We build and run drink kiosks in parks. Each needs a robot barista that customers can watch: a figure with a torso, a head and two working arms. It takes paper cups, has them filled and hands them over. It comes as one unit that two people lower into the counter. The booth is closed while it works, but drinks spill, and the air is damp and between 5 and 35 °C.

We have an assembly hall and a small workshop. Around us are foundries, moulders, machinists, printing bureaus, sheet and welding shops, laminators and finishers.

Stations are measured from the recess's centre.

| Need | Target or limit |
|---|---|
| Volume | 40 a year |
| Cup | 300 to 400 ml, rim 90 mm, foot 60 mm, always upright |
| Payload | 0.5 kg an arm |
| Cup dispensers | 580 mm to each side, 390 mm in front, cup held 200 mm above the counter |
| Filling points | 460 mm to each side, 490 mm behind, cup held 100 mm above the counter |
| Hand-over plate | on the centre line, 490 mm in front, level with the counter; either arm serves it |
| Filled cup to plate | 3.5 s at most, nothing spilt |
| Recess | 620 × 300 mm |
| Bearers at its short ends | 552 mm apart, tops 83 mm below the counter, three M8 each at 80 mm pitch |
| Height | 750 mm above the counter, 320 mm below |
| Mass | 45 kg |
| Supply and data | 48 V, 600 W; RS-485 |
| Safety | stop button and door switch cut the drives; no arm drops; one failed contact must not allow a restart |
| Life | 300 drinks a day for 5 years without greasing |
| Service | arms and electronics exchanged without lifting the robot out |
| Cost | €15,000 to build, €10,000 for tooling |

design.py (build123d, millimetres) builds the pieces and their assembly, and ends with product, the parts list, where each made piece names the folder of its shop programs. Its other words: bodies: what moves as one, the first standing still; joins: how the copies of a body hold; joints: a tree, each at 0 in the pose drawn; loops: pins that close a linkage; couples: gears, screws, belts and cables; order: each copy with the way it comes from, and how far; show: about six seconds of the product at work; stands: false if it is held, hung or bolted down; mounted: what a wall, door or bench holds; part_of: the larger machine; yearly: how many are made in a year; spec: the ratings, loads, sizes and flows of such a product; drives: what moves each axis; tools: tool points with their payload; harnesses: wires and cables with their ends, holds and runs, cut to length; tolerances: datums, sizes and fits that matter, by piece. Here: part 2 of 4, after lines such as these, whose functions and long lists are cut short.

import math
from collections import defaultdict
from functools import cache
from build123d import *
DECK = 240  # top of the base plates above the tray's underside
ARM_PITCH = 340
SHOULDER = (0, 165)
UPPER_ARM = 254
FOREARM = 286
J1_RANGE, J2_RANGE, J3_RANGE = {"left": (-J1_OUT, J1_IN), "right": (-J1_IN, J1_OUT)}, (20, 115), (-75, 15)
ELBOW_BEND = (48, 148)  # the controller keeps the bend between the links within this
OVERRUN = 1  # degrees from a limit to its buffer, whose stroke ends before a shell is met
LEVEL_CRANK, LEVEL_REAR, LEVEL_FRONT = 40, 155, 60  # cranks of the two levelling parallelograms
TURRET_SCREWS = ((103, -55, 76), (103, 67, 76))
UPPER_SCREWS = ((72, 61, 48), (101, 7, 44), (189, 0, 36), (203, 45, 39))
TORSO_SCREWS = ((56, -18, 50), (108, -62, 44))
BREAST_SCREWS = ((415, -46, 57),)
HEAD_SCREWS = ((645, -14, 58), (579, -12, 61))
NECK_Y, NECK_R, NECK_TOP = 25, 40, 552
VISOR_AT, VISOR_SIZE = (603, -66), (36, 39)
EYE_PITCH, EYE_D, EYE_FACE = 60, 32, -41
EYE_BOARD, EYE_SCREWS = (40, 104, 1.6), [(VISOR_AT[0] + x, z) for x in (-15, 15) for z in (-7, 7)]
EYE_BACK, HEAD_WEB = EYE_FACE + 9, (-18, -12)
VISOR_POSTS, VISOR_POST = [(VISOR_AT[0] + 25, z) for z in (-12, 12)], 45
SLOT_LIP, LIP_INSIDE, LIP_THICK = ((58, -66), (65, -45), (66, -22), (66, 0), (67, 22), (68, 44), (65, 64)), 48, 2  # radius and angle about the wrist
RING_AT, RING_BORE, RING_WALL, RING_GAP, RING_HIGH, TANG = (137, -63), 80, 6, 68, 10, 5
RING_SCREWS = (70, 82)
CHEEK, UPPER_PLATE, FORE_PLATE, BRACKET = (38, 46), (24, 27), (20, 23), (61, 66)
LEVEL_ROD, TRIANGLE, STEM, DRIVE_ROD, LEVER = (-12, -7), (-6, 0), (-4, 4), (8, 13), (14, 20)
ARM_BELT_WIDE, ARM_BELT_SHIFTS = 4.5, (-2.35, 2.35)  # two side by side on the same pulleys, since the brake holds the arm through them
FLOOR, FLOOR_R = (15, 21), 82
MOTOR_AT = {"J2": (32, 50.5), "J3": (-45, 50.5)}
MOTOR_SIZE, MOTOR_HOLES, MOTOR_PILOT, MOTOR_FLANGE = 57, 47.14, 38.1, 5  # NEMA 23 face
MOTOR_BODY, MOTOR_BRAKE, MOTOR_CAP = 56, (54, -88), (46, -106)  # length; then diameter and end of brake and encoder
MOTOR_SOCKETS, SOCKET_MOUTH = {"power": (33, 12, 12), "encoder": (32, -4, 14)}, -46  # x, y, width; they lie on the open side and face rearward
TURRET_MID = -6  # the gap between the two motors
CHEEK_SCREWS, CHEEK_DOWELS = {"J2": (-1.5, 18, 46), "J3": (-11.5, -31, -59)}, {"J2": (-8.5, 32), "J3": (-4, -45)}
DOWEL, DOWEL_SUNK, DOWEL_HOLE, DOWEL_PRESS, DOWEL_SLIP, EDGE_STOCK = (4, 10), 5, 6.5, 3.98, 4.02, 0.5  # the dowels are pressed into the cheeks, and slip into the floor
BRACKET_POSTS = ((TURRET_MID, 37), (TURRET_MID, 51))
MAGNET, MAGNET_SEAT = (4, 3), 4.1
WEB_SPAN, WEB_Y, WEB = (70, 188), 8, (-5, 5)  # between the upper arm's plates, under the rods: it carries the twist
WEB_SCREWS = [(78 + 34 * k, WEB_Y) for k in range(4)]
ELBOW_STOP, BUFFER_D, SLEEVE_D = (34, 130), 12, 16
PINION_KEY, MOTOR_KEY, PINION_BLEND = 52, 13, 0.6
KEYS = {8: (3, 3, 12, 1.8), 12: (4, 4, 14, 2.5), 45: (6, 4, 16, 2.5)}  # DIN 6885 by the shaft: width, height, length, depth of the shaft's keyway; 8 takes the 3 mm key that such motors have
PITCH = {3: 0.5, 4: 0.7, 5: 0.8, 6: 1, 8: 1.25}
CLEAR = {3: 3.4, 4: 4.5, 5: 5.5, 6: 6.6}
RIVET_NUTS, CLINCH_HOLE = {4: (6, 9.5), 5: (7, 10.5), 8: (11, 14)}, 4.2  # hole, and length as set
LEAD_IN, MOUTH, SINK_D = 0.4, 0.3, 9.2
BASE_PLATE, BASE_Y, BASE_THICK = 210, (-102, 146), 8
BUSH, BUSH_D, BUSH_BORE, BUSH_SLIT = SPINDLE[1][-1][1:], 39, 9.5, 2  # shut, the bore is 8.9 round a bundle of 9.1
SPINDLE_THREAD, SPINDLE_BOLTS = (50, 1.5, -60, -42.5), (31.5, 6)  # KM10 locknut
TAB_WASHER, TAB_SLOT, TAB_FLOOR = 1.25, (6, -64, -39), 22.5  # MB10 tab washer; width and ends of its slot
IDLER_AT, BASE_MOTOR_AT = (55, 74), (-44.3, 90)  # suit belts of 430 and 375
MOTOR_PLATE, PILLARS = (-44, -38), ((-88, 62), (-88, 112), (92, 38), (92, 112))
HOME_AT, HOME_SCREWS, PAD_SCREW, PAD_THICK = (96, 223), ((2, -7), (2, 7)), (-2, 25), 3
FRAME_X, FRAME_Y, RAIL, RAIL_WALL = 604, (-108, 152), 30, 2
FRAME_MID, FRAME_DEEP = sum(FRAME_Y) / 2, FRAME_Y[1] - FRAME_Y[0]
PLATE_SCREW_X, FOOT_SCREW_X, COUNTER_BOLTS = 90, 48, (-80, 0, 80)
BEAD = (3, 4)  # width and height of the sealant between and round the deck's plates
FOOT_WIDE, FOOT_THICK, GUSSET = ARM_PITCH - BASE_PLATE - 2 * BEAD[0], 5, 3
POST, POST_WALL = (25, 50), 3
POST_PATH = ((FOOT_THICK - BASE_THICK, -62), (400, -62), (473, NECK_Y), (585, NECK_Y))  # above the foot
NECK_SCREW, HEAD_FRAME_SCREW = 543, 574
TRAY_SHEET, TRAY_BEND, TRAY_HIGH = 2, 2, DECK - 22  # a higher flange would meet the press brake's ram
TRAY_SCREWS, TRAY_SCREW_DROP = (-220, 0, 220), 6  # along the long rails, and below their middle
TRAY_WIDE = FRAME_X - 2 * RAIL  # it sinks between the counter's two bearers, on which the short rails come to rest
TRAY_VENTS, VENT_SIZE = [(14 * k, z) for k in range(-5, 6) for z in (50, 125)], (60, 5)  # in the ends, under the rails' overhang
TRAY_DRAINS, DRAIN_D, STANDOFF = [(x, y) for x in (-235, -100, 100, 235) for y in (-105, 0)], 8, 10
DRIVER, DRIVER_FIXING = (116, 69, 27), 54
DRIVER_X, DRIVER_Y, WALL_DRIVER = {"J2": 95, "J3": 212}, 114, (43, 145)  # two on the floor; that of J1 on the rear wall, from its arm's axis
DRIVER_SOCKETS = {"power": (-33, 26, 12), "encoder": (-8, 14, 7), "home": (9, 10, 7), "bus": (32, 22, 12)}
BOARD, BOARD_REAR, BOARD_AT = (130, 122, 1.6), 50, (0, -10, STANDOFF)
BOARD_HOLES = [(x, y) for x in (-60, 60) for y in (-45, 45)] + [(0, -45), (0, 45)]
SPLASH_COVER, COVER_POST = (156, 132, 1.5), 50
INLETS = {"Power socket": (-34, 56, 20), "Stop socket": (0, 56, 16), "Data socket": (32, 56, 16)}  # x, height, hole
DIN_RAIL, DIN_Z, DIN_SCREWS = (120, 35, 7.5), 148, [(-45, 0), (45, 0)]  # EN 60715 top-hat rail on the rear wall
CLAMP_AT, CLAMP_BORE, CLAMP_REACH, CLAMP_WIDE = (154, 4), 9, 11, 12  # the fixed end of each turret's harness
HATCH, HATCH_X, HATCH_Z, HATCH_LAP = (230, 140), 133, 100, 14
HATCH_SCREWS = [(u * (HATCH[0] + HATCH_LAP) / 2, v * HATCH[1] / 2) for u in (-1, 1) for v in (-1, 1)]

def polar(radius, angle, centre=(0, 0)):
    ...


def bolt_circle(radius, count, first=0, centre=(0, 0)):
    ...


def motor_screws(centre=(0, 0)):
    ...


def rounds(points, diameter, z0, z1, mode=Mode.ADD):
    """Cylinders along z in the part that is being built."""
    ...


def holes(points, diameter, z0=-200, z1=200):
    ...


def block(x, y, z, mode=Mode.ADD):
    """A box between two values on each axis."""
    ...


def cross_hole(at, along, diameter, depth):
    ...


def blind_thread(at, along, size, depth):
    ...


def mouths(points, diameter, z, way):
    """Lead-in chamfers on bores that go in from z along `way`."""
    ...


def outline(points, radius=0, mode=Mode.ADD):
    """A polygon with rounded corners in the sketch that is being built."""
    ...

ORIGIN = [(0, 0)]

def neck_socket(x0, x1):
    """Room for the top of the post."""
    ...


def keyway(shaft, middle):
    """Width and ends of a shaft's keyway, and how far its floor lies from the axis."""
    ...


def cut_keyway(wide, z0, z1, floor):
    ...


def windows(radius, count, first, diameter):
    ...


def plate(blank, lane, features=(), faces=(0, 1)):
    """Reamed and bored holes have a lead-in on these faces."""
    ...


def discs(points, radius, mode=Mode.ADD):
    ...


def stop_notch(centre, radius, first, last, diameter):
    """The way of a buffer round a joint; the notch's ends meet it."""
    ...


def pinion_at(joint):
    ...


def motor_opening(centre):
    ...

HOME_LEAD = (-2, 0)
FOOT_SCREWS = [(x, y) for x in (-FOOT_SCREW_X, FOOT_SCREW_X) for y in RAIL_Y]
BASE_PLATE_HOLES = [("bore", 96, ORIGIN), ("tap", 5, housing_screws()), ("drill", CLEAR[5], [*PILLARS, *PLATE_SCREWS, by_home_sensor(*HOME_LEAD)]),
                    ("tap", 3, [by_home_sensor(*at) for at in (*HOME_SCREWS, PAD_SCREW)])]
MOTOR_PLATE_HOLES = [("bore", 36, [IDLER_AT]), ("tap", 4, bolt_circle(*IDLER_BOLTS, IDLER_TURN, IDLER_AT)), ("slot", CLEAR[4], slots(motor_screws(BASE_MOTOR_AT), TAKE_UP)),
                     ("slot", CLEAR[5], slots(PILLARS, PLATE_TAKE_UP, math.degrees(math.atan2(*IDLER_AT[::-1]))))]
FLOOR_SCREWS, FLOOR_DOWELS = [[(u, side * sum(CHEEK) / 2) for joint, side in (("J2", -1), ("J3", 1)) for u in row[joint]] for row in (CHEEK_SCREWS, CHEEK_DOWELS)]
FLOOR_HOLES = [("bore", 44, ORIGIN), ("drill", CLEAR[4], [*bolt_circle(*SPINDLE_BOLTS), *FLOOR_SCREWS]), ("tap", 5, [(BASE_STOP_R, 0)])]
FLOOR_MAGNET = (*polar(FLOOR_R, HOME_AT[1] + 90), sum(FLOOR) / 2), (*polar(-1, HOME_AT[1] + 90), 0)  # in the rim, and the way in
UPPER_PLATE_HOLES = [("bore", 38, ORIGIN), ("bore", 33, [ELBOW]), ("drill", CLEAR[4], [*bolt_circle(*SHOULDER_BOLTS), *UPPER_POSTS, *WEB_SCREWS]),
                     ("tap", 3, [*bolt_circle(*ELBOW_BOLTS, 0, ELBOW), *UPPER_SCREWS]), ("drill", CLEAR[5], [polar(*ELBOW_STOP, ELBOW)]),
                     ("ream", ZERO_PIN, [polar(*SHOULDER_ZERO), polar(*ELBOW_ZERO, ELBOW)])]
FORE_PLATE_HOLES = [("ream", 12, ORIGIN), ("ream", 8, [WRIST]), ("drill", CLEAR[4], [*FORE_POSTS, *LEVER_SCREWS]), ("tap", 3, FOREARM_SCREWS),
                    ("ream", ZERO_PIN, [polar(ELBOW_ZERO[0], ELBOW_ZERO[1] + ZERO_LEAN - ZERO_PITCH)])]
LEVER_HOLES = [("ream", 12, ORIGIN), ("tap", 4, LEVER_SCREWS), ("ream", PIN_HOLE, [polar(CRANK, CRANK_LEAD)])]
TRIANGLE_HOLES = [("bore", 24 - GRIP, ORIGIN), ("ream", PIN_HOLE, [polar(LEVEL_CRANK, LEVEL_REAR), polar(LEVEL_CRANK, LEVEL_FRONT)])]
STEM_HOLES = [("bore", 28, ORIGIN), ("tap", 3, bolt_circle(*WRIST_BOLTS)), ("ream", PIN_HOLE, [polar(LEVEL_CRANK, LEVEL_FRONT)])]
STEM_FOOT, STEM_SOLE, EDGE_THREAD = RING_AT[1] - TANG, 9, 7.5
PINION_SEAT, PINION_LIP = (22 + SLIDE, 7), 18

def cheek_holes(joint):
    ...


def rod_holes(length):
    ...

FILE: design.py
def base_plate_blank():
    with BuildSketch() as blank:
        with Locations((0, sum(BASE_Y) / 2)):
            RectangleRounded(BASE_PLATE, BASE_Y[1] - BASE_Y[0], 5)
    return blank.sketch


def make_base_plate():
    return plate(base_plate_blank(), (-BASE_THICK, 0), BASE_PLATE_HOLES, faces=[1])


def motor_plate_blank():
    with BuildSketch() as blank:
        outline([(-99, 51), (8, 51), (48, 27), (99, 27), (99, 119.5), (-99, 119.5)], 4)
        motor_opening(BASE_MOTOR_AT)
    return blank.sketch


def make_motor_plate():
    return plate(motor_plate_blank(), MOTOR_PLATE, MOTOR_PLATE_HOLES)


def turret_floor_blank():
    with BuildSketch() as blank:
        Circle(FLOOR_R)
    return blank.sketch


def make_turret_floor():
    with BuildPart() as part:
        add(plate(turret_floor_blank(), FLOOR, FLOOR_HOLES, faces=[1]))
        holes(FLOOR_DOWELS, DOWEL_SLIP)
        for points, z, way in ((bolt_circle(*SPINDLE_BOLTS), FLOOR[1], -1), (FLOOR_SCREWS, FLOOR[0], 1)):
            add([Solid.make_cone(SINK_D / 2, 0, SINK_D / 2, Plane((*at, z), z_dir=(0, 0, way))) for at in points], mode=Mode.SUBTRACT)
        cross_hole(*FLOOR_MAGNET, MAGNET_SEAT, MAGNET[1])
    return part.part


def cheek_blank(joint, stock=0):
    """Each cheek carries one motor, and is cut away where the other lies. Its foot is milled square with its bores."""
    foot, top = FLOOR[1] - stock, SHOULDER[1] + 18
    with BuildSketch() as blank:
        if joint == "J2":
            outline([(-13, 0), (64, 0), (64, 80), (38, 83), (24, 104), (18, top), (-18, top), (-43, 112), (-43, 86), (-13, 83)], 3)
            discs([(-8, 132)], 12, Mode.SUBTRACT)
        else:
            outline([(1, 0), (1, 81), (30, 85), (30, 110), (46, 123), (46, 138), (20, 151), (18, top), (-32, 193), (-47, 189), (-44, 112), (-50, 84), (-77, 80), (-77, 0)], 3)
            discs([(-21, 140)], 12, Mode.SUBTRACT)
        Rectangle(200, 2 * foot, mode=Mode.SUBTRACT)
        motor_opening(MOTOR_AT[joint])
    return blank.sketch


def cheek(joint, side):
    pinions, middle = [pinion_at("J2"), pinion_at("J3")], side * sum(CHEEK) / 2
    with BuildPart() as part:
        add(plate(cheek_blank(joint), sorted(side * z for z in CHEEK), cheek_holes(joint), faces=[0 if side > 0 else 1]))
        holes(pinions, PINION_SEAT[0], side * CHEEK[0], side * (CHEEK[0] + PINION_SEAT[1]))
        mouths(pinions, PINION_SEAT[0], side * CHEEK[0], side)
        for u in CHEEK_SCREWS[joint]:
            blind_thread((u, FLOOR[1], middle), (0, 1, 0), 4, EDGE_THREAD)
        for u in CHEEK_DOWELS[joint]:
            cross_hole((u, FLOOR[1], middle), (0, 1, 0), DOWEL_PRESS, DOWEL_HOLE)
    return part.part


def make_cheek_right():
    return cheek("J2", 1)


def make_cheek_left():
    return cheek("J3", -1)


SHELL_BRACKET_HOLES = [("tap", 3, [(-y, x) for x, y, _ in TURRET_SCREWS])]


def shell_bracket_blank():
    side = [(8, 30), (8, 82), (59, 82), (67, 96), (67, 110), (55, 110), (48, 95)]
    with BuildSketch() as blank:
        outline([(TURRET_MID + u, z) for u, z in side] + [(TURRET_MID - u, z) for u, z in side[::-1]], 4)
        discs(BRACKET_POSTS, CLEAR[4] / 2, Mode.SUBTRACT)
    return blank.sketch


def make_shell_bracket():
    return plate(shell_bracket_blank(), BRACKET, SHELL_BRACKET_HOLES)


def upper_arm_plate_blank():
    with BuildSketch() as blank:
        outline([(-18, -35), (20, -33), (50, -16), (78, -4), (125, 1), (175, -3), (215, -13), (245, -27), (280, -24), (280, 22), (238, 39), (200, 58),
                 (130, 69), (62, 69), (54, 28), (0, 20), (-42, 28), (-50, 2)], 9)
        stop_notch((0, 0), LEVEL_CRANK, LEVEL_REAR - J2_RANGE[1] - OVERRUN + 1, LEVEL_REAR - J2_RANGE[0] + OVERRUN - 1, SLEEVE_D)
        discs([(96, 35), (140, 31), (178, 29)], 14, Mode.SUBTRACT)
    return blank.sketch


def make_upper_arm_plate():
    return plate(upper_arm_plate_blank(), UPPER_PLATE, UPPER_PLATE_HOLES)


def upper_arm_web_blank(stock=0):
    with BuildSketch() as blank:
        with Locations((sum(WEB_SPAN) / 2, 0)):
            Rectangle(WEB_SPAN[1] - WEB_SPAN[0], 2 * (UPPER_PLATE[0] + stock))
        discs([(UPPER_SCREWS[1][0], side * UPPER_PLATE[0]) for side in (-1, 1)], 4, Mode.SUBTRACT)  # room for the tips of two shell screws
    return blank.sketch


WEB_THREADS = [((x, side * UPPER_PLATE[0], 0), (0, -side, 0), 4, EDGE_THREAD + 0.5) for x, _ in WEB_SCREWS for side in (-1, 1)]


def make_upper_arm_web():
    with BuildPart() as part:
        add(plate(upper_arm_web_blank(), WEB))
        for sizes in WEB_THREADS:
            blind_thread(*sizes)
    return part.part


def forearm_plate_blank():
    with BuildSketch() as blank:
        outline([(0, -8), (8, -42), (26, -34), (38, -6), (66, 3), (130, 8), (200, -1), (245, -14), (300, -14), (300, 14), (245, 20), (195, 36), (130, 54),
                 (94, 68), (64, 69), (44, 42), (-10, 30), (-36, 24), (-43, 0)], 5)
        stop_notch((0, 0), ELBOW_STOP[0], ELBOW_STOP[1] + ELBOW_BEND[0] - OVERRUN + 1, ELBOW_STOP[1] + ELBOW_BEND[1] + OVERRUN - 1, BUFFER_D)
        discs([(100, 33)], 13, Mode.SUBTRACT)
        discs([(158, 25)], 10, Mode.SUBTRACT)
    return blank.sketch


def make_forearm_plate():
    return plate(forearm_plate_blank(), FORE_PLATE, FORE_PLATE_HOLES)


def elbow_lever_blank():
    with BuildSketch() as blank:
        outline([(-56, -25), (6, -15), (46, 0), (66, 26), (50, 37), (-6, 15), (-61, -6)], 7)
    return blank.sketch


def make_elbow_lever():
    return plate(elbow_lever_blank(), LEVER, LEVER_HOLES)


def level_triangle_blank():
    with BuildSketch() as blank:
        outline([(-6, -21), (19, -15), (31, 47), (-57, 21)], 9)
    return blank.sketch


def make_level_triangle():
    return plate(level_triangle_blank(), TRIANGLE, TRIANGLE_HOLES)


def rod_blank(length):
    with BuildSketch() as blank:
        Rectangle(length, 10, align=(Align.MIN, Align.CENTER))
        discs([(0, 0), (length, 0)], 11.5)
        fillet(blank.vertices().filter_by(lambda v: abs(v.Y) > 1), 8)
    return blank.sketch


ROD = (0, 5)


def make_upper_rod():
    return plate(rod_blank(UPPER_ARM), ROD, rod_holes(UPPER_ARM))


def make_forearm_rod():
    return plate(rod_blank(FOREARM), ROD, rod_holes(FOREARM))


def wrist_stem_blank():
    toe, sole = RING_SCREWS[1] + 5, STEM_FOOT - STEM_SOLE
    with BuildSketch() as blank:
        outline([(0, -10), (47, -30), (53, sole), (toe, sole), (toe, STEM_FOOT), (62, STEM_FOOT), (57, -21), (0, 10)], 1)
        Circle(23)
        SlotCenterPoint(polar(LEVEL_CRANK / 2, LEVEL_FRONT), polar(LEVEL_CRANK, LEVEL_FRONT), 16)
    return blank.sketch


def make_wrist_stem():
    with BuildPart() as part:
        add(plate(wrist_stem_blank(), STEM, STEM_HOLES))
        for x in RING_SCREWS:
            cross_hole((x, STEM_FOOT, 0), (0, -1, 0), 3, STEM_SOLE)
    return part.part


CUP_RING_HOLES = [("drill", CLEAR[3], [(x - RING_AT[0], 0) for x in RING_SCREWS])]
TANG_SPAN, TANG_WIDE = (64 - RING_AT[0], -RING_BORE / 2 - RING_WALL - 2), 18


def cup_ring_blank():
    """A paper cup of 300 to 400 ml seats on its taper; once the cup stands, the ring sinks and the gap lets its foot out."""
    middle = (RING_BORE + RING_WALL) / 2
    with BuildSketch() as blank:
        Circle(RING_BORE / 2 + RING_WALL)
        with Locations((TANG_SPAN[0] / 2, 0)):
            RectangleRounded(-TANG_SPAN[0], TANG_WIDE, 3)
        fillet(blank.vertices().filter_by(lambda v: TANG_SPAN[1] < v.X < 0), 8)
        with Locations(*[(22, side * (middle - 3)) for side in (-1, 1)]):
            RectangleRounded(14, 9, 2)  # lugs at the tips
        Circle(RING_BORE / 2, mode=Mode.SUBTRACT)
        Rectangle(60, RING_GAP, align=(Align.MIN, Align.CENTER), mode=Mode.SUBTRACT)
    return blank.sketch


def make_cup_ring():
    with BuildPart() as part:
        add(plate(cup_ring_blank(), (-RING_HIGH, 0), CUP_RING_HOLES))
        block((TANG_SPAN[0] - 1, TANG_SPAN[1]), (-30, 30), (-RING_HIGH, -TANG), Mode.SUBTRACT)
    return part.part


def slot_lip_blank():
    """One on each side narrows the nose's slot against splashes; it is no seal, and runs clear of the stem."""
    edge = [polar(*at) for at in SLOT_LIP]
    with BuildSketch() as blank:
        with BuildLine():
            for k in (0, 2, 4):
                ThreePointArc(*edge[k:k + 3])
            Polyline(edge[-1], (0, 0), edge[0])
        make_face()
        Circle(LIP_INSIDE, mode=Mode.SUBTRACT)
    return blank.sketch


def make_slot_lip():
    return plate(slot_lip_blank(), (-LIP_THICK / 2, LIP_THICK / 2))


def sensor_pad_blank():
    with BuildSketch() as blank:
        outline([(-9, -13), (9, -13), (9, 14), (4, 32), (-9, 32)], 3)
        discs([*HOME_SCREWS, PAD_SCREW], CLEAR[3] / 2, Mode.SUBTRACT)
        discs([HOME_LEAD], CLEAR[5] / 2, Mode.SUBTRACT)
    return blank.sketch


def make_sensor_pad():
    return plate(sensor_pad_blank(), (0, PAD_THICK))


def cable_bush_blank():
    """The harness goes in through the slit, which closes as the bush is pressed down on its shoulder in the spindle."""
    with BuildSketch() as blank:
        Circle(BUSH_D / 2)
        with Locations((TURRET_MID, 0)):
            Circle(BUSH_BORE / 2, mode=Mode.SUBTRACT)
            Rectangle(BUSH_D, BUSH_SLIT, align=(Align.MAX, Align.CENTER), mode=Mode.SUBTRACT)
    return blank.sketch


def make_cable_bush():
    return plate(cable_bush_blank(), BUSH)


# ================================================================ frame, post and tray
RAIL_SCREWS = sorted([side * ARM_PITCH / 2 + x for side in (-1, 1) for x in (-PLATE_SCREW_X, PLATE_SCREW_X)] + [-FOOT_SCREW_X, FOOT_SCREW_X])


def mitred_tube(wide, high, wall, length, mitres):
    """Box section along x from 0; each end is cut so that it leans by its mitre toward +x as y grows."""
    with BuildPart() as part:
        with BuildSketch(Plane.YZ.offset(-wide)):
            RectangleRounded(wide, high, wall + 1)
            RectangleRounded(wide - 2 * wall, high - 2 * wall, 1, mode=Mode.SUBTRACT)
        extrude(amount=length + 2 * wide)
        for x, mitre, keep in zip((0, length), mitres, (Keep.TOP, Keep.BOTTOM)):
            split(bisect_by=Plane((x, 0, 0), z_dir=(*polar(1, -mitre), 0)), keep=keep)
    return part.part


LONG_RAIL = (RAIL, RAIL, RAIL_WALL, FRAME_X - RAIL, (45, -45))
SHORT_RAIL = (RAIL, RAIL, RAIL_WALL, FRAME_DEEP - RAIL, (45, -45))
# Holes in tubes: place, direction, diameter, depth, whether tapped.
LONG_RAIL_HOLES = ([((LONG_RAIL[3] / 2 + x, 0, RAIL / 2), (0, 0, -1), RIVET_NUTS[5][0], 8, False) for x in RAIL_SCREWS]
                   + [((LONG_RAIL[3] / 2 + x, -RAIL / 2, -TRAY_SCREW_DROP), (0, 1, 0), RIVET_NUTS[4][0], 8, False) for x in TRAY_SCREWS])
SHORT_RAIL_HOLES = [((SHORT_RAIL[3] / 2 + x, 0, -RAIL / 2), (0, 0, 1), RIVET_NUTS[8][0], 8, False) for x in COUNTER_BOLTS]  # six M8 come up through the counter's bearers


def drilled_tube(sizes, drillings):
    with BuildPart() as part:
        add(mitred_tube(*sizes))
        for at, along, diameter, depth, _ in drillings:
            cross_hole(at, along, diameter, depth)
    return part.part


def make_long_rail():
    return drilled_tube(LONG_RAIL, LONG_RAIL_HOLES)


def make_short_rail():
    return drilled_tube(SHORT_RAIL, SHORT_RAIL_HOLES)


STRUT_ANGLE = math.degrees(math.atan2(POST_PATH[2][1] - POST_PATH[1][1], POST_PATH[2][0] - POST_PATH[1][0]))
POST_PLACES = [Pos(*start) * Rot(0, 0, angle) for start, angle in zip(POST_PATH, (0, STRUT_ANGLE, 0))]
POST_TUBES = [(*POST, POST_WALL, math.dist(a, b), mitres) for a, b, mitres
              in zip(POST_PATH, POST_PATH[1:], ((0, -STRUT_ANGLE / 2), (STRUT_ANGLE / 2, STRUT_ANGLE / 2), (-STRUT_ANGLE / 2, 0)))]


def shell_threads(k, screw):
    x, y, _ = (POST_PLACES[k].inverse() * Pos(*screw)).position
    return [((x, y, side * POST[1] / 2), (0, 0, -side), 3, 6, True) for side in (-1, 1)]


POST_HOLES = [shell_threads(0, TORSO_SCREWS[1]), shell_threads(1, BREAST_SCREWS[0]),
              [((x - POST_PATH[2][0], POST[0] / 2, 0), (0, -1, 0), 3, 6, True) for x in (NECK_SCREW, HEAD_FRAME_SCREW)]]


def make_torso_post():
    return drilled_tube(POST_TUBES[0], POST_HOLES[0])


def make_torso_strut():
    return drilled_tube(POST_TUBES[1], POST_HOLES[1])


def make_neck_post():
    return drilled_tube(POST_TUBES[2], POST_HOLES[2])


FOOT = (-BASE_THICK, FOOT_THICK - BASE_THICK)
GUSSET_HOLES = [("tap", 3, TORSO_SCREWS[:1])]


def torso_foot_blank():
    with BuildSketch() as blank:
        with Locations((0, sum(BASE_Y) / 2)):
            RectangleRounded(FOOT_WIDE, BASE_Y[1] - BASE_Y[0], 5)
        discs(FOOT_SCREWS, 3, Mode.SUBTRACT)
        discs([(0, POST_PATH[0][1])], 9, Mode.SUBTRACT)
    return blank.sketch


def make_torso_foot():
    return plate(torso_foot_blank(), FOOT)


def gusset_blank():
    foot, y = POST_PATH[0]
    with BuildSketch() as blank:
        outline([(foot, y - 6), (90, y - 6), (90, y + 8), (63, -9), (foot, -9)], 2)
    return blank.sketch


def make_gusset():
    return plate(gusset_blank(), (0, GUSSET), GUSSET_HOLES)


def make_head_frame():
    """Sits on the neck post, and carries the eyes and both head shells."""
    top = POST_PATH[3][0]
    with BuildPart() as part:
        block((top - 24, top + 3), (NECK_Y - POST[0] / 2 - 4, NECK_Y + POST[0] / 2 + 4), (-POST[1] / 2 - 4, POST[1] / 2 + 4))
        block((570, 651), HEAD_WEB, (-38, 38))
        for z in (-POST[1] / 2 - 4, POST[1] / 2):
            with BuildSketch(Plane.XY.offset(z)):
                outline([(570, HEAD_WEB[1]), (635, HEAD_WEB[1]), (top + 3, NECK_Y), (570, NECK_Y)])
            extrude(amount=4)
        for x, y, seat in HEAD_SCREWS:
            rounds([(x, y)], 10, 6 - seat, seat - 6)
            for side in (-1, 1):
                cross_hole((x, y, side * (seat - 6)), (0, 0, -side), 2.3, 9)
        for x, z in EYE_SCREWS:
            add(Solid.make_cylinder(3.5, HEAD_WEB[1] - EYE_BACK, Plane((x, EYE_BACK, z), z_dir=(0, 1, 0))))
            cross_hole((x, EYE_BACK, z), (0, 1, 0), 2.3, 13)
        for x, z in VISOR_POSTS:
            cross_hole((x, HEAD_WEB[0], z), (0, 1, 0), 3.4, 7)
        neck_socket(500, top)
        cross_hole((HEAD_FRAME_SCREW, NECK_Y, 0), (0, 1, 0), CLEAR[3], 20)
        cross_hole((top, NECK_Y, 0), (1, 0, 0), 19, 5)
        cross_hole((VISOR_AT[0], EYE_BACK, 0), (0, 1, 0), 22, 22)
    return part.part


# Drivers, board and stop circuit are reached through two hatches in front.
HATCHES = [Plane((x, -FRAME_DEEP / 2 - TRAY_SHEET, HATCH_Z), x_dir=(1, 0, 0), z_dir=(0, -1, 0)) for x in (-HATCH_X, HATCH_X)]
REAR_WALL = Pos(0, FRAME_Y[1], 0) * Rot(90, 0, 0)  # its inner face: x to the right, y upward
DIN_PLACE = REAR_WALL * Pos(0, DIN_Z)


def make_tray():
    """A pan with four flanges, of which the long ones are screwed to the frame; it hangs under the counter."""
    t, r, wide, deep = TRAY_SHEET, TRAY_BEND, TRAY_WIDE / 2, FRAME_DEEP / 2
    with BuildPart() as part:
        block((r - wide, wide - r), (r - deep, deep - r), (0, t))
        for turn, out, half, high in ((0, wide, deep, TRAY_END), (90, deep, wide, TRAY_HIGH), (180, wide, deep, TRAY_END), (270, deep, wide, TRAY_HIGH)):
            with BuildSketch(Plane.XZ.rotated((0, 0, turn))):
                with BuildLine():
                    RadiusArc((out - r, 0), (out + t, r + t), -r - t)
                    Polyline((out + t, r + t), (out + t, high), (out, high), (out, r + t))
                    RadiusArc((out, r + t), (out - r, t), r)
                    Line((out - r, t), (out - r, 0))
                make_face()
            extrude(amount=half - r, both=True)
        with BuildSketch(Plane.YZ):
            with Locations(*TRAY_VENTS):
                SlotOverall(*VENT_SIZE, rotation=90)
        extrude(amount=wide + t, both=True, mode=Mode.SUBTRACT)
        with BuildSketch(Plane.XZ):
            discs([(x, TRAY_SCREW_Z) for x in TRAY_SCREWS], 2.5)
        extrude(amount=deep + t, both=True, mode=Mode.SUBTRACT)
        for hatch in HATCHES:
            with BuildSketch(hatch):
                RectangleRounded(*HATCH, 10)
                discs(HATCH_SCREWS, CLINCH_HOLE / 2)
            extrude(amount=-t, mode=Mode.SUBTRACT)
        for x, z, diameter in INLETS.values():
            cross_hole((x, 0, z), (0, 1, 0), diameter + 0.4, deep + t)
        holes(TRAY_DRAINS, DRAIN_D, 0, t)
        add([Solid.make_cylinder(CLINCH_HOLE / 2, t, Plane(at, z_dir=along)) for at, along in tray_seats()], mode=Mode.SUBTRACT)
    return part.part


def hatch_cover_blank():
    with BuildSketch() as blank:
        RectangleRounded(HATCH[0] + 2 * HATCH_LAP, HATCH[1] + 2 * HATCH_LAP, 6)
        discs(HATCH_SCREWS, 2, Mode.SUBTRACT)
    return blank.sketch


def make_hatch_cover():
    return plate(hatch_cover_blank(), (0, TRAY_SHEET))


RAIL_Z = DECK - BASE_THICK - RAIL / 2
TRAY_END, TRAY_SCREW_Z = RAIL_Z - RAIL / 2 - 1, RAIL_Z - TRAY_SCREW_DROP


def driver_place(side, joint):
    if joint == "J1":
        return REAR_WALL * Pos(side * ARM_PITCH / 2 + WALL_DRIVER[0], WALL_DRIVER[1], STANDOFF - TRAY_SHEET)
    return Pos(side * DRIVER_X[joint], DRIVER_Y, STANDOFF)


def clamp_place(side):
    return Pos(side * CLAMP_AT[0] - CLAMP_REACH, CLAMP_AT[1], STANDOFF) * Rot(0, 0, 90)


# All that carries current stands clear of the tray's floor, on self-clinching standoffs; these are their tops.
DRIVER_PLACES = {(side, joint): driver_place(side, joint) for side in (-1, 1) for joint in ("J1", "J2", "J3")}
DRIVER_FEET = {wall: [at * Pos(x, 0) for (_, joint), at in DRIVER_PLACES.items() if (joint == "J1") == wall for x in (-DRIVER_FIXING, DRIVER_FIXING)] for wall in (False, True)}
FLOOR_STANDOFFS = [*(Pos(*BOARD_AT) * Pos(*at) for at in BOARD_HOLES), *DRIVER_FEET[False], clamp_place(-1), clamp_place(1)]


def tray_seats():
    """Place on the outside and way in of each hole for a standoff, and for the clinch nuts of the top-hat rail."""
    outside = [at * Pos(0, 0, -STANDOFF) for at in FLOOR_STANDOFFS + DRIVER_FEET[True]] + [DIN_PLACE * Pos(*at, -TRAY_SHEET) for at in DIN_SCREWS]
    return [(at.position - Vector(0, FRAME_MID, 0), Plane(at).z_dir) for at in outside]


def make_controller_board():
    with BuildPart() as part:
        with BuildSketch():
            with Locations((0, BOARD_REAR - BOARD[1] / 2)):
                Rectangle(*BOARD[:2])
            discs(BOARD_HOLES, 1.6, Mode.SUBTRACT)
        extrude(amount=BOARD[2])
    return part.part


def splash_cover_blank():
    """A roof over the board, for what gets past the deck when an arm is out."""
    with BuildSketch() as blank:
        with Locations((0, BOARD_REAR - BOARD[1] / 2)):
            RectangleRounded(*SPLASH_COVER[:2], 6)
        discs(BOARD_HOLES[:4], 1.9, Mode.SUBTRACT)
    return blank.sketch


def make_splash_cover():
    return plate(splash_cover_blank(), (0, SPLASH_COVER[2]))


# ================================================================ bought parts
BEARINGS = {"F625": (5, 16, 5), "608": (8, 22, 7), "F6901": (12, 24, 6), "6001": (12, 28, 8), "6902": (15, 28, 7), "6002": (15, 32, 9), "6010": (50, 80, 16)}
FLANGES, RING_GRAMS = {"F625": (18, 1), "F6901": (26.5, 1.5)}, {"F625": (3.7, 1.5), "F6901": (7.5, 4), "6010": (160, 100)}
HEADS = {"ISO4762": {3: (5.5, 3, 2.5), 4: (7, 4, 3), 5: (8.5, 5, 4)}, "ISO7380": {3: (5.7, 1.65, 2), 4: (7.6, 2.2, 2.5), 5: (9.5, 2.75, 3), 6: (10.5, 3.3, 4)},
         "ISO 7380-2": {3: (5.2, 1.65, 2), 4: (7.2, 2.2, 2.5), 5: (8.8, 2.75, 3)}, "DIN 967": {3: (5.6, 2.4, 0)},
         "ISO10642": {4: (8.96, 2.48, 2.5)}, "ISO7045": {3: (5.6, 2.4, 0)}, "TAPPING": {2.9: (5.5, 2.4, 0)}}  # across, high, key

COLLARS = {"ISO 7380-2": {3: (6.9, 0.7), 4: (9.4, 0.8), 5: (11.8, 1)}, "DIN 967": {3: (7.5, 0.7)}}
# Pulleys: pitch, teeth, bore, length of the hub, set screw (none where an end screw clamps it), width of the belt. All are keyed.
PULLEYS = {"Arm motor pulley": (3, 18, 8, 7, 3, 9), "Shoulder pulley": (3, 72, 8, 0, 4, 9), "Elbow pulley": (3, 48, 8, 0, 4, 9), "Base motor pulley": (3, 18, 8, 7, 3, 15),
           "Countershaft pulley large": (3, 90, 12, 0, 0, 15), "Countershaft pulley small": (5, 18, 12, 0, 0, 15), "Spindle pulley": (5, 72, 45, 0, 4, 15)}
BELTS = {3: (1.3, 0.38), 5: (1.7, 0.57)}  # thickness, pitch line above the pulley's tips
PULLEY_WIDE = {9: 11, 15: 19}
PULLEY_WEBS = {"Shoulder pulley": (20, 61, 2.5), "Countershaft pulley large": (26, 74, 6), "Spindle pulley": (60, 100, 5.5)}  # hub, rim, depth of the recess in each face
PULLEY_WINDOWS = (24, 4, 45, 10)  # a key reaches the motor's screw through the shoulder pulley


def screw(kind, size, length):
    across, high, key = HEADS[kind][size] if kind in HEADS else (size, 0, size / 2)
    top = 0 if kind == "ISO10642" else high
    with BuildPart() as part:
        rounds(ORIGIN, size, -length, 0)
        chamfer(part.edges().sort_by(Axis.Z)[0], 0.12 * size)
        if kind == "ISO10642":
            Cone(size / 2, across / 2, high, align=(Align.CENTER, Align.CENTER, Align.MAX))
        elif high:
            rounds(ORIGIN, across, 0, high)
            fillet(part.edges().sort_by(Axis.Z)[-1], 0.3 if kind == "ISO4762" else min(0.8 * high, 0.22 * across))
        if kind in COLLARS:
            rounds(ORIGIN, COLLARS[kind][size][0], 0, COLLARS[kind][size][1])
        with BuildSketch(Plane.XY.offset(top)):
            if key:
                RegularPolygon(key / 2, 6, major_radius=False)
            else:
                Rectangle(2.8, 0.7)
                Rectangle(0.7, 2.8)
        extrude(amount=-0.55 * (high or size), mode=Mode.SUBTRACT)
    return part.part


def ring(bore, outside, high):
    with BuildPart() as part:
        rounds(ORIGIN, outside, 0, high)
        holes(ORIGIN, bore)
    return part.part


def bearing_ring(name, outer):
    bore, outside, wide = BEARINGS[name]
    parting = bore + 0.38 * (outside - bore)  # at the seals' lips; balls and seals go with the outer ring
    with BuildPart() as part:
        add(ring(parting, outside, wide) if outer else ring(bore, parting - 0.1, wide))
        if name in FLANGES:
            play = 0 if outer else 0.04
            with Locations((0, 0, (wide - 1.6 - play) / 2)):
                add(ring(parting - 1.6 - 2 * play, parting + 1, 1.6 + play), mode=Mode.ADD if outer else Mode.SUBTRACT)
        if outer and name in FLANGES:
            across, thick = FLANGES[name]
            with Locations((0, 0, wide - thick)):
                add(ring(parting, across, thick))
    return part.part


def hex_spacer(size, length, stud=0):
    """Tapped at both ends, or with a stud below z = 0."""
    with BuildPart() as part:
        with BuildSketch():
            RegularPolygon({3: 5.5, 4: 7, 5: 8}[size] / 2, 6, major_radius=False)
        extrude(amount=length)
        holes(ORIGIN, size, length - 10, length)
        if stud:
            rounds(ORIGIN, size, -stud, 0)
        else:
            holes(ORIGIN, size, 0, 10)
    return part.part


def tip_radius(name):
    pitch, teeth = PULLEYS[name][:2]
    return pitch * teeth / (2 * math.pi) - BELTS[pitch][1]


def set_screw_z(name):
    *_, hub, _, wide = PULLEYS[name]
    return -(PULLEY_WIDE[wide] + hub) / 2 if hub else 0


def pulley(name):
    """About the belt's middle, with its keyway on +x and its set screw on +y; the small ones have flanges."""
    _, teeth, bore, hub, size, wide = PULLEYS[name]
    (key_wide, key_high, _, sunk), half, radius = KEYS[bore], PULLEY_WIDE[wide] / 2, tip_radius(name)
    with BuildPart() as part:
        rounds(ORIGIN, 2 * radius, -half, half)  # pulleys and belts have teeth; they are drawn smooth, at the pulley's tips
        for side in (-1, 1):
            if teeth < 30:
                rounds(ORIGIN, 2 * radius + 5, side * (half - 0.6), side * half)
            if name in PULLEY_WEBS:
                with Locations((0, 0, half - PULLEY_WEBS[name][2] if side > 0 else -half)):
                    add(ring(*PULLEY_WEBS[name]), mode=Mode.SUBTRACT)
        if name == "Shoulder pulley":
            windows(*PULLEY_WINDOWS)
        if hub:
            rounds(ORIGIN, 18, -half - hub, -half)
        holes(ORIGIN, bore)
        block((0, bore / 2 + key_high - sunk + 0.2), (-key_wide / 2, key_wide / 2), (-half - hub, half), Mode.SUBTRACT)
        if size:
            cross_hole((0, 0, set_screw_z(name)), (0, 1, 0), size, radius + 5)
    return part.part


def parallel_key(shaft):
    """Where it lies in a shaft along z."""
    wide, high, long, sunk = KEYS[shaft]
    with BuildPart() as part:
        with BuildSketch(Plane.YZ.offset(shaft / 2 - sunk)):
            SlotOverall(long, wide, rotation=90)
        extrude(amount=high)
    return part.part


def dowel():
    with BuildPart() as part:
        rounds(ORIGIN, DOWEL[0], 0, DOWEL[1])
        chamfer(part.edges().filter_by(GeomType.CIRCLE), LEAD_IN)
    return part.part


def belt(small, large, centres, wide=None):
    """The belt's back, round the small pulley at the origin and the large one on +x; as wide as the pulleys allow, if not told."""
    wide, thick = wide or PULLEYS[small][-1], BELTS[PULLEYS[small][0]][0]
    lean = math.degrees(math.acos((tip_radius(small) - tip_radius(large)) / centres))
    with BuildPart() as part:
        for grow, mode in ((thick, Mode.ADD), (0, Mode.SUBTRACT)):
            a, b, far = tip_radius(small) + grow, tip_radius(large) + grow, (centres, 0)
            with BuildSketch():
                with BuildLine():
                    ThreePointArc(polar(a, lean), (-a, 0), polar(a, -lean))
                    Line(polar(a, -lean), polar(b, -lean, far))
                    ThreePointArc(polar(b, -lean, far), (centres + b, 0), polar(b, lean, far))
                    Line(polar(b, lean, far), polar(a, lean))
                make_face()
            extrude(amount=wide / 2, both=True, mode=mode)
    return part.part


def stepper():
    """NEMA 23 with a tapped flange, face on z = 0: motor, brake, encoder, and two sockets on its side."""
    with BuildPart() as part:
        with BuildSketch():
            RectangleRounded(MOTOR_SIZE, MOTOR_SIZE, 4)
        extrude(amount=-MOTOR_BODY)
        with BuildSketch(Plane.XY.offset(-MOTOR_FLANGE)):
            with GridLocations(MOTOR_SIZE, MOTOR_SIZE, 2, 2):
                RectangleRounded(20, 20, 4)
        extrude(amount=-MOTOR_BODY, mode=Mode.SUBTRACT)
        rounds(ORIGIN, MOTOR_PILOT, 0, 1.6)
        for diameter, end in (MOTOR_BRAKE, MOTOR_CAP):
            rounds(ORIGIN, diameter, end, -MOTOR_BODY)
        for x, y, wide in MOTOR_SOCKETS.values():
            block((MOTOR_SIZE / 2, 2 * x - MOTOR_SIZE / 2), (y - wide / 2, y + wide / 2), (SOCKET_MOUTH, SOCKET_MOUTH + 10))
        holes(motor_screws(), 4)
        holes(ORIGIN, 8.1, -20, 2)
    return part.part


def motor_shaft():
    with BuildPart() as part:
        rounds(ORIGIN, 8, -19.9, 21)
        cut_keyway(*keyway(8, MOTOR_KEY))
    return part.part


def driver():
    """Lies on its cooling plate; its four sockets face -y."""
    long, deep, high = DRIVER
    with BuildPart() as part:
        block((-long / 2, long / 2), (-deep / 2, deep / 2), (0, 3))
        block((9 - long / 2, long / 2 - 9), (-deep / 2, deep / 2), (3, high))
        for x, wide, tall in DRIVER_SOCKETS.values():
            block((x - wide / 2, x + wide / 2), (-deep / 2 - 2, 0), ((high - tall) / 2, (high + tall) / 2))
        for k in range(-5, 6):
            block((8 * k - 1.5, 8 * k + 1.5), (-22, 22), (high - 2, high), Mode.SUBTRACT)
        holes([(-DRIVER_FIXING, 0), (DRIVER_FIXING, 0)], 3.5)
    return part.part


def base_sensor():
    with BuildPart() as part:
        block((-8, 8), (-11, 11), (0, 16.5))
        chamfer(part.edges().filter_by(Axis.Y).group_by(Axis.Z)[-1].sort_by(Axis.X)[-1], 2.5)
        holes(HOME_SCREWS, 3.3)
        holes(HOME_SCREWS, 6.2, 11, 17)
    return part.part


def din_rail():
    long, wide, high = DIN_RAIL
    with BuildPart() as part:
        block((-long / 2, long / 2), (-13.5, 13.5), (0, high))
        block((-long / 2, long / 2), (-wide / 2, wide / 2), (high - 1, high))
        block((-long / 2, long / 2), (-12.5, 12.5), (1, high), Mode.SUBTRACT)
        holes(DIN_SCREWS, 4)
    return part.part


def rail_unit(wide, high, deep):
    """Contactor or safety relay: its foot clips round the rail's edges, its terminals lie above and below."""
    _, rail, top = DIN_RAIL
    with BuildPart() as part:
        block((-wide / 2, wide / 2), (-high / 2, high / 2), (top - 3, deep - 4))
        block((-wide / 2, wide / 2), (-high / 4, high / 4), (deep - 4, deep + top - 3))
        block((-wide, wide), (0.6 - rail / 2, rail / 2 - 0.6), (0, top), Mode.SUBTRACT)
        block((-wide, wide), (-rail / 2, rail / 2), (top - 1, top), Mode.SUBTRACT)
    return part.part


def lock_nut():
    size, flats, hexagon, high = 5, 8, 4.7, 6.2
    with BuildPart() as part:
        with BuildSketch():
            RegularPolygon(flats / 2, 6, major_radius=False)
        extrude(amount=hexagon)
        rounds(ORIGIN, flats - 0.5, hexagon, high)
        holes(ORIGIN, size)
    return part.part


def clinch_nut():
    with BuildPart() as part:
        rounds(ORIGIN, CLINCH_HOLE, -0.9, 0)
        rounds(ORIGIN, 6.3, 0, 1.5)
        holes(ORIGIN, 3)
    return part.part


def pin(diameter, length):
    with BuildPart() as part:
        rounds(ORIGIN, diameter, 0, length)
    return part.part


def rivet_nut(size):
    """As set, flush with the rail's face on z = 0."""
    hole, length = RIVET_NUTS[size]
    with BuildPart() as part:
        rounds(ORIGIN, hole, -length, 0)
        rounds(ORIGIN, 1.3 * hole, -RAIL_WALL - 1.2, -RAIL_WALL)
        holes(ORIGIN, size)
        holes(ORIGIN, size + 0.6, -RAIL_WALL - 1, 0)
    return part.part


def locknut():
    with BuildPart() as part:
        rounds(ORIGIN, 70, -11, -1.5)
        rounds(ORIGIN, 60, -1.5, 0)
        holes(ORIGIN, 50)
        with PolarLocations(35, 4):
            Box(5, 6, 30, mode=Mode.SUBTRACT)
    return part.part


def tab_washer():
    """One tab lies in the spindle's slot; of the outer ones only that is drawn which is bent into the nut."""
    with BuildPart() as part:
        rounds(ORIGIN, 61, -TAB_WASHER, 0)
        holes(ORIGIN, 50.2)
        block((TAB_FLOOR + 0.1, 34), (-2.9, 2.9), (-TAB_WASHER, 0))
        block((34 - TAB_WASHER, 34), (-2.9, 2.9), (-6, 0))
    return part.part


def harness_clamp():
    """Its screw at the origin; the bundle runs along x."""
    axis = (-CLAMP_WIDE / 2, -CLAMP_REACH, CLAMP_BORE / 2 + 2)
    with BuildPart() as part:
        block((-CLAMP_WIDE / 2, CLAMP_WIDE / 2), (-CLAMP_REACH, 5), (0, 1.6))
        add(Solid.make_cylinder(CLAMP_BORE / 2 + 1.9, CLAMP_WIDE, Plane(axis, z_dir=(1, 0, 0))))
        cross_hole(axis, (1, 0, 0), CLAMP_BORE, CLAMP_WIDE)
        holes(ORIGIN, CLEAR[3])
    return part.part


def o_ring(bore, cord):
    with BuildPart() as part:
        Torus((bore + cord) / 2, cord / 2)
    return part.part


def deck_sealant():
    """As cured: it fills the joints between the three plates and runs round them on the frame."""
    wide, high = BEAD
    with BuildPart() as part:
        with BuildSketch():
            with Locations((0, sum(BASE_Y) / 2)):
                RectangleRounded(ARM_PITCH + BASE_PLATE + 2 * wide, BASE_Y[1] - BASE_Y[0] + 2 * wide, 5 + wide)
                RectangleRounded(FOOT_WIDE, BASE_Y[1] - BASE_Y[0], 5, mode=Mode.SUBTRACT)
            with GridLocations(ARM_PITCH, 0, 2, 1):
                add(base_plate_blank(), mode=Mode.SUBTRACT)
        extrude(amount=high)
    return part.part


def tray_sealant():
    """A fillet on the top edge of a long flange, against the rail on y = 0."""
    with BuildPart() as part:
        with BuildSketch(Plane.YZ):
            outline([(0, 0), (TRAY_SHEET, 0), (TRAY_SHEET, 1), (0, BEAD[1])])
        extrude(amount=TRAY_WIDE / 2 - TRAY_BEND, both=True)
    return part.part


def tie_mount():
    with BuildPart() as part:
        block((-12.5, 12.5), (-12.5, 12.5), (0, 2))
        block((-4, 4), (-4, 4), (2, 6))
        block((-2.5, 2.5), (-5, 5), (2, 4.2), Mode.SUBTRACT)
    return part.part


def panel_socket(hole):
    """The panel's outer face is z = 0."""
    with BuildPart() as part:
        rounds(ORIGIN, hole, -14, 12)
        rounds(ORIGIN, hole + 6, 0, 2.5)
        holes(ORIGIN, hole - 4, 3, 12)
    return part.part


def panel_nut(hole):
    with BuildPart() as part:
        with BuildSketch():
            RegularPolygon(hole / 2 + 2, 6, major_radius=False)
            Circle(hole / 2, mode=Mode.SUBTRACT)
        extrude(amount=3)
    return part.part


def eye_display():
    """Two dot matrices on one carrier, drawn where it sits in the head."""
    high, wide, thick = EYE_BOARD
    x = VISOR_AT[0]
    with BuildPart() as part:
        block((x - high / 2, x + high / 2), (EYE_BACK - thick, EYE_BACK), (-wide / 2, wide / 2))
        for z in (-EYE_PITCH / 2, EYE_PITCH / 2):
            block((x - EYE_D / 2, x + EYE_D / 2), (EYE_FACE, EYE_BACK), (z - EYE_D / 2, z + EYE_D / 2))
        with BuildSketch(Plane.XZ.offset(-EYE_FACE)):
            with Locations((x, -EYE_PITCH / 2), (x, EYE_PITCH / 2)):
                with GridLocations(EYE_D / 8, EYE_D / 8, 8, 8):
                    Circle(1.5)
        extrude(amount=-0.4, mode=Mode.SUBTRACT)
        block((x - 3, x + 3), (EYE_BACK, EYE_BACK + 7), (-7.5, 7.5))
        for at, z in EYE_SCREWS:
            cross_hole((at, EYE_BACK, z), (0, -1, 0), 3.3, 3)
    return part.part


# ================================================================ list of pieces
def made(names, material, finish):
    return {name: {"folder": name.lower().replace(" ", "_"), "material": material, "finish": finish} for name in names}


def bought(name, material, finish, grams, *threads):
    return {"bought": name, "material": material, "finish": finish, "grams": grams, **({"threads": list(threads)} if threads else {})}


def thread(size, start, end, male=False, pitch=None):
    start, end = [p if isinstance(p, tuple) else (0, 0, p) for p in (start, end)]
    return {"male": male, "d": size, "pitch": pitch or PITCH[size], "from": start, "to": end}


def handed(*names):
    return [f"{name} {hand}" for name in names for hand in ("right", "left")]


MOTOR = "NEMA 23 closed-loop stepper motor 1.2 N m 48 V 3 A, keyed shaft, with battery-free multi-turn absolute encoder and 24 V power-off brake 1 N m"
ALUMINIUM, PROFILES = "aluminium 6061-T6", {3: "3GT", 5: "HTD 5M"}
pieces = {
    **made(handed("Turret shell", "Upper arm shell", "Forearm shell", "Torso shell", "Breast panel", "Head shell"), "PA12", "gloss white paint"),
    **made(["Neck insert"], "PA12", "black paint"),
    **made(["Head frame"], "PA12", "black plastic"),
    **made(["Visor"], "resin", "#0b0b16 plastic"),
    **made(handed("Eye lens"), "resin", "clear blue plastic"),
    **made(["Shoulder trim", "Elbow trim", "Wrist trim"], "acrylic", "black plastic"),
    **made(["Slot lip", "Cable bush"], "rubber EPDM", "black rubber"),
    **made(["Splash cover"], "PC V0", "clear"),
    **made(["Sensor pad"], "acetal (POM)", "white plastic"),
    **made(["Base plate", "Base housing", "Turret floor", "Wrist stem", "Cup ring", "Wrist hub"], ALUMINIUM, "black anodised aluminium"),
    **made(["Motor plate", "Countershaft hub", "Cheek right", "Cheek left", "Shell bracket", "Shoulder hub", "Elbow hub", "Upper arm plate", "Upper arm web", "Countershaft spacer",
            "Forearm plate", "Elbow lever", "Level triangle", "Upper rod", "Forearm rod", "Spindle spacer", "Shoulder spacer", "Elbow spacer", "Wrist spacer"], ALUMINIUM, "aluminium"),
    **made(["Spindle", "Countershaft", "Shoulder axle", "Elbow shaft", "Wrist axle", "Anchor post", "Stop post", "Short rod pin", "Long rod pin"], "steel C45", "blackened steel"),
    **made(["Shoulder gear", "Crank gear", "Shoulder pinion", "Elbow pinion"], "alloy steel 42CrMo4", "blackened steel"),
    **made(["Long rail", "Short rail", "Torso foot", "Torso post", "Torso strut", "Neck post", "Gusset"], "mild steel S235", "black paint"),
    **made(["Tray", "Hatch cover"], "aluminium 5052-H32", "black paint"),
    **made(["Controller board"], "FR4", "green plastic"),
    "Motor": bought(MOTOR, "steel", "black paint", 1155, *(thread(4, (*at, 0), (*at, -MOTOR_FLANGE)) for at in motor_screws())),
    "Motor rotor": bought(MOTOR, "steel", "steel", 15),
    "Motor driver": bought("closed-loop stepper driver 20 to 80 V 5 A for an absolute encoder, RS-485, with 24 V brake output and home input", "aluminium", "dark grey paint", 230),
    "Safety relay": bought("two-channel safety relay 24 V 2 W, monitored reset and feedback loop, 4 force-guided paths of 6 A, for top-hat rail", "PA6", "#e8c21a plastic", 160),
    "Contactor": bought("mini contactor, DC-1 15 A at 60 V a pole, mirror contact, coil 24 V 3 W with varistor, for top-hat rail", "PA6", "grey plastic", 210),
    "Top-hat rail": bought("top-hat rail EN 60715 35 x 7.5, 120 long", "steel", "zinc steel", 40),
    "Deck sealant": bought("food-grade neutral silicone sealant, bead 3 x 4", "silicone", "black rubber", 27),
    "Tray sealant": bought("food-grade neutral silicone sealant, fillet 2 x 4", "silicone", "black rubber", 3),
    "Housing seal": bought("O-ring 160 x 2, white silicone", "silicone", "white rubber", 2),
    "Base home sensor": bought("Hall home sensor, block type, 4 mT, 24 V NPN", "PBT", "#2f8fd6 plastic", 14),
    "Eye display": bought("twin 8 x 8 blue LED matrix module with MAX7219, 5 V 1 W", "FR4", "#1414ff plastic", 36),
    "Home magnet": {"bought": "MAGNET 4x3"},
    "Stop buffer": bought("polyurethane tube 8 x 12, 95 Shore A, cut to 5", "polyurethane rubber", "black rubber", 0.4),
    "Stop sleeve": bought("polyurethane spring tube 10 x 16, 90 Shore A, cut to 9", "polyurethane rubber", "black rubber", 1.3),
    "Harness clamp": bought("rubber-lined steel cable clamp for 9 mm, band 12, M3", "steel", "zinc steel", 5),
    "Tie mount": bought("self-adhesive cable tie mount 25 x 25", "PA6", "white plastic", 2),
    "Locknut": bought("bearing nut KM10, M50x1.5", "steel", "steel", 140, thread(50, 0, -11, pitch=1.5)),
    "Tab washer": bought("tab lock washer MB10", "steel", "steel", 10),
    "Dowel": {"bought": "ISO2338 4x10"},
    **{"Key {}x{}x{}".format(*sizes): bought("parallel key DIN 6885 A {} x {} x {}".format(*sizes), "steel", "steel", round(0.0074 * math.prod(sizes[:3]), 1)) for sizes in KEYS.values()},
    "Clinch standoff": {"bought": f"STANDOFF M3x{STANDOFF}"},
    "Clinch nut": {"bought": "CLINCH M3"},
    "Lock nut M5": {"bought": "ISO7040 M5"},
    **{f"Rivet nut M{size}": {**bought(f"knurled steel blind rivet nut M{size}, flush head, for {RAIL_WALL} mm", "steel", "zinc steel", round(0.004 * hole ** 2 * length, 1),
                                       thread(size, -RAIL_WALL - 1, -length)), "set": True} for size, (hole, length) in RIVET_NUTS.items()},
    "Power socket": bought("circular panel socket M20, 2 poles 16 A 250 V", "brass", "steel", 30, thread(20, 0, -14, True, 1)),
    "Data socket": bought("M12 panel socket, 4 poles, M16 mounting thread", "brass", "steel", 18, thread(16, 0, -14, True, 1.5)),
    "Stop socket": bought("M12 panel socket, 8 poles, M16 mounting thread", "brass", "steel", 18, thread(16, 0, -14, True, 1.5)),
    "Panel nut M20": bought("panel nut M20x1", "brass", "steel", 4, thread(20, 0, 3, pitch=1)),
    "Panel nut M16": bought("panel nut M16x1.5", "brass", "steel", 3, thread(16, 0, 3, pitch=1.5)),
    "Motor pillar": bought("hexagon spacer M5 x 30, female", "steel", "zinc steel", 10, thread(5, 0, 10), thread(5, 30, 20)),
    "Upper arm standoff": bought("hexagon spacer M4 x 48, female", "aluminium", "aluminium", 5, thread(4, 0, 10), thread(4, 48, 38)),
    "Forearm standoff": bought("hexagon spacer M4 x 40, female", "aluminium", "aluminium", 4, thread(4, 0, 10), thread(4, 40, 30)),
    "Bracket standoff": bought("hexagon spacer M4 x 15, male-female", "steel", "zinc steel", 4, thread(4, 0, -6, True), thread(4, 15, 5)),
    "Cover standoff": bought(f"hexagon spacer M3 x {COVER_POST}, male-female", "steel", "zinc steel", 10, thread(3, 0, -6, True), thread(3, COVER_POST, COVER_POST - 10)),
    "Shoulder belt": bought(f"toothed belt 258-3GT, {ARM_BELT_WIDE} wide, in pairs cut from one sleeve", "rubber", "black rubber", 3),
    "Elbow belt": bought(f"toothed belt 213-3GT, {ARM_BELT_WIDE} wide, in pairs cut from one sleeve", "rubber", "black rubber", 2.5),
    "First base belt": bought("toothed belt 375-3GT-15", "rubber", "black rubber", 15),
    "Second base belt": bought("toothed belt HTD 430-5M-15", "rubber", "black rubber", 24),
    **{name: bought(f"toothed pulley {PROFILES[pitch]}, {teeth} teeth, for a belt of {wide}, bore {bore} with keyway", "aluminium", "aluminium", grams,
                    *([thread(size, *((0, r, set_screw_z(name)) for r in (9 if hub else tip_radius(name), bore / 2)))] if size else []))
       for (name, (pitch, teeth, bore, hub, size, wide)), grams in zip(PULLEYS.items(), (9, 65, 45, 12, 165, 26, 285))},
}
SCREW_NAMES = {"ISO4762": "Cap screw", "ISO7380": "Button screw", "ISO 7380-2": "Flanged button screw", "DIN 967": "Collar screw", "ISO10642": "Countersunk screw",
               "ISO7045": "Pan screw", "TAPPING": "Tapping screw", "ISO4026": "Set screw"}

# ================================================================ where each copy sits, and how it goes in
places, place_of, bodies = defaultdict(list), {}, defaultdict(list, frame=[])
joins, joints, loops, couples, drives, tools, groups = [], [], [], [], [], [], []
FLIP, HANDS = Rot(180, 0, 0), (("right", 1), ("left", -1))


def point(at, *xyz):
    return [round(v, 3) for v in (at * Pos(*xyz or (0, 0, 0))).position]


def way(at, *xyz):
    return [round(v, 6) for v in (at * Pos(*xyz or (0, 0, 1))).position - at.position]


def facing(at, points, z, side=1):
    """Places on a face across z, with their own z toward that side."""
    return [at * Pos(p[0], p[1], z) * (FLIP if side < 0 else Location()) for p in points]


def seats(at, screws, side):
    return [facing(at, [seat], side * seat[2], side)[0] for seat in screws]


def toward(at, origin, direction):
    return at * Plane(origin, z_dir=direction).location


class Bench:
    """A row of assembly steps; one with a name is built aside."""

    def __init__(self, name=None, body="frame"):
        self.name, self.body, self.steps = name, body, []

    def copy(self, piece, at, body=None):
        places[piece].append(at)
        name = f"{piece}-{len(places[piece])}"
        place_of[name] = at
        bodies[body or self.body].append(name)
        return name

    def step(self, names, **how):
        self.steps.append({"put": names, **(how if self.steps else {})})

    def fit(self, piece, at, side=1, travel=20, join=None, body=None, **how):
        """Puts one copy or several in, from that side of their own z."""
        row = at if isinstance(at, list) else [at]
        names = [self.copy(piece, each, body) for each in row]
        self.step(names, **how or {"from": way(row[0], *(side if isinstance(side, tuple) else (0, 0, side))), "travel": travel})
        joins.extend([name, *join] for name in names if join)
        return names if isinstance(at, list) else names[0]

    def mount(self, bench, direction=None, travel=0, **how):
        groups.append({"group": bench.name, "steps": bench.steps})
        self.step(["@" + bench.name], **how or {"from": direction, "travel": travel})

    def screws(self, kind, size, length, at, body=None, clear=8, **how):
        """All go in with thread lock, but for those of fixed covers and boards."""
        sizes = f"{size}x{length}" if kind == "TAPPING" else f"M{size}x{length}"
        piece = f"{SCREW_NAMES[kind]} {sizes}" + ("" if kind in ("ISO7045", "DIN 967", "TAPPING") and not body else ", thread lock")
        pieces[piece] = (bought(f"{SCREW_NAMES[kind].lower()} {kind} {sizes}", "steel", "zinc steel", round(0.0055 * size ** 2 * (length + 2 * size), 1),
                                thread(size, 0, -length, True)) if kind in COLLARS
                         else {"bought": f"{kind} {sizes}"})
        return self.fit(piece, at, travel=length + clear, body=body, **how)

    def washer(self, kind, bore, outside, thick, at, body=None, travel=20):
        piece = f"{kind} {bore}x{outside}x{thick}"
        pieces[piece] = bought(f"steel {kind.lower()} {bore} x {outside} x {thick}", "steel", "steel", round(0.0062 * (outside ** 2 - bore ** 2) * thick, 1))
        return self.fit(piece, at, travel=travel, body=body)

    def bearing(self, size, at, seat, other_body, on_shaft=False):
        """Pressed from its own +z into its housing, with retaining compound, or onto its shaft; the other ring belongs to the other body."""
        rings = []
        for k, part in enumerate(("outer", "inner")):
            piece, name = f"Bearing {size} {part} ring", "{}ball bearing {}-2RS, {} x {} x {}".format("flanged " * (size in FLANGES), size, *BEARINGS[size])
            pieces[piece] = bought(name, "steel", "steel", RING_GRAMS[size][k]) if size in RING_GRAMS else {"bought": f"BEARING {size}"}
            rings.append(self.copy(piece, at, self.body if k == on_shaft else other_body))
        self.step(rings, **{"from": way(at), "travel": 30})
        joins.append([rings[on_shaft], seat, "press"])

    def buffer(self, at, length, nut=None):
        """A stop: a cap screw with a ring of tube stretched over its knurled head."""
        dog = self.screws("ISO4762", 5, length, at)
        if nut:
            self.fit("Lock nut M5", nut)
        self.fit("Stop buffer", at, join=(dog, "press"))

    def pulley(self, name, at, side, body, key_at=None):
        _, _, bore, _, size, _ = PULLEYS[name]
        self.fit("Key {}x{}x{}".format(*KEYS[bore]), key_at or at, (1, 0, 0), 8, body=body)
        copy = self.fit(name, at, side, 30, body=body)
        if size:
            self.screws("ISO4026", size, 5, toward(at, (0, bore / 2 + 5, set_screw_z(name)), (0, 1, 0)), body, tip_radius(name))
        return copy

    def end_screw(self, size, length, washer, at, body):
        """Draws the stack on an axle tight."""
        self.washer("Washer", *washer, at, body)
        self.screws("ISO7380", size, length, at * Pos(0, 0, washer[2]), body)

    def pin_screws(self, at, points, lane, side, body=None):
        """Clamp the rods' bearings on their pins; each bearing's flange lies on the screw's side, so the rod can't come off."""
        self.screws("ISO 7380-2", 3, 6, facing(at, points, lane[side > 0] + side * FLANGES["F625"][1], side), body)

    def belt(self, piece, at, small, large, body, shift=0):
        centre, far = [(at.inverse() * place_of[name]).position for name in (small, large)]
        turn = math.degrees(math.atan2(far.Y - centre.Y, far.X - centre.X))
        return self.fit(piece, at * Pos(centre) * Rot(0, 0, turn) * Pos(0, 0, shift), body=body, in_place="wound")  # endless, and walked on over the large pulley


def hinge(name, on, moves, at, **more):
    joints.append({"name": name, "type": "hinge", "on": on, "moves": moves, "at": point(at), "axis": way(at), **more})
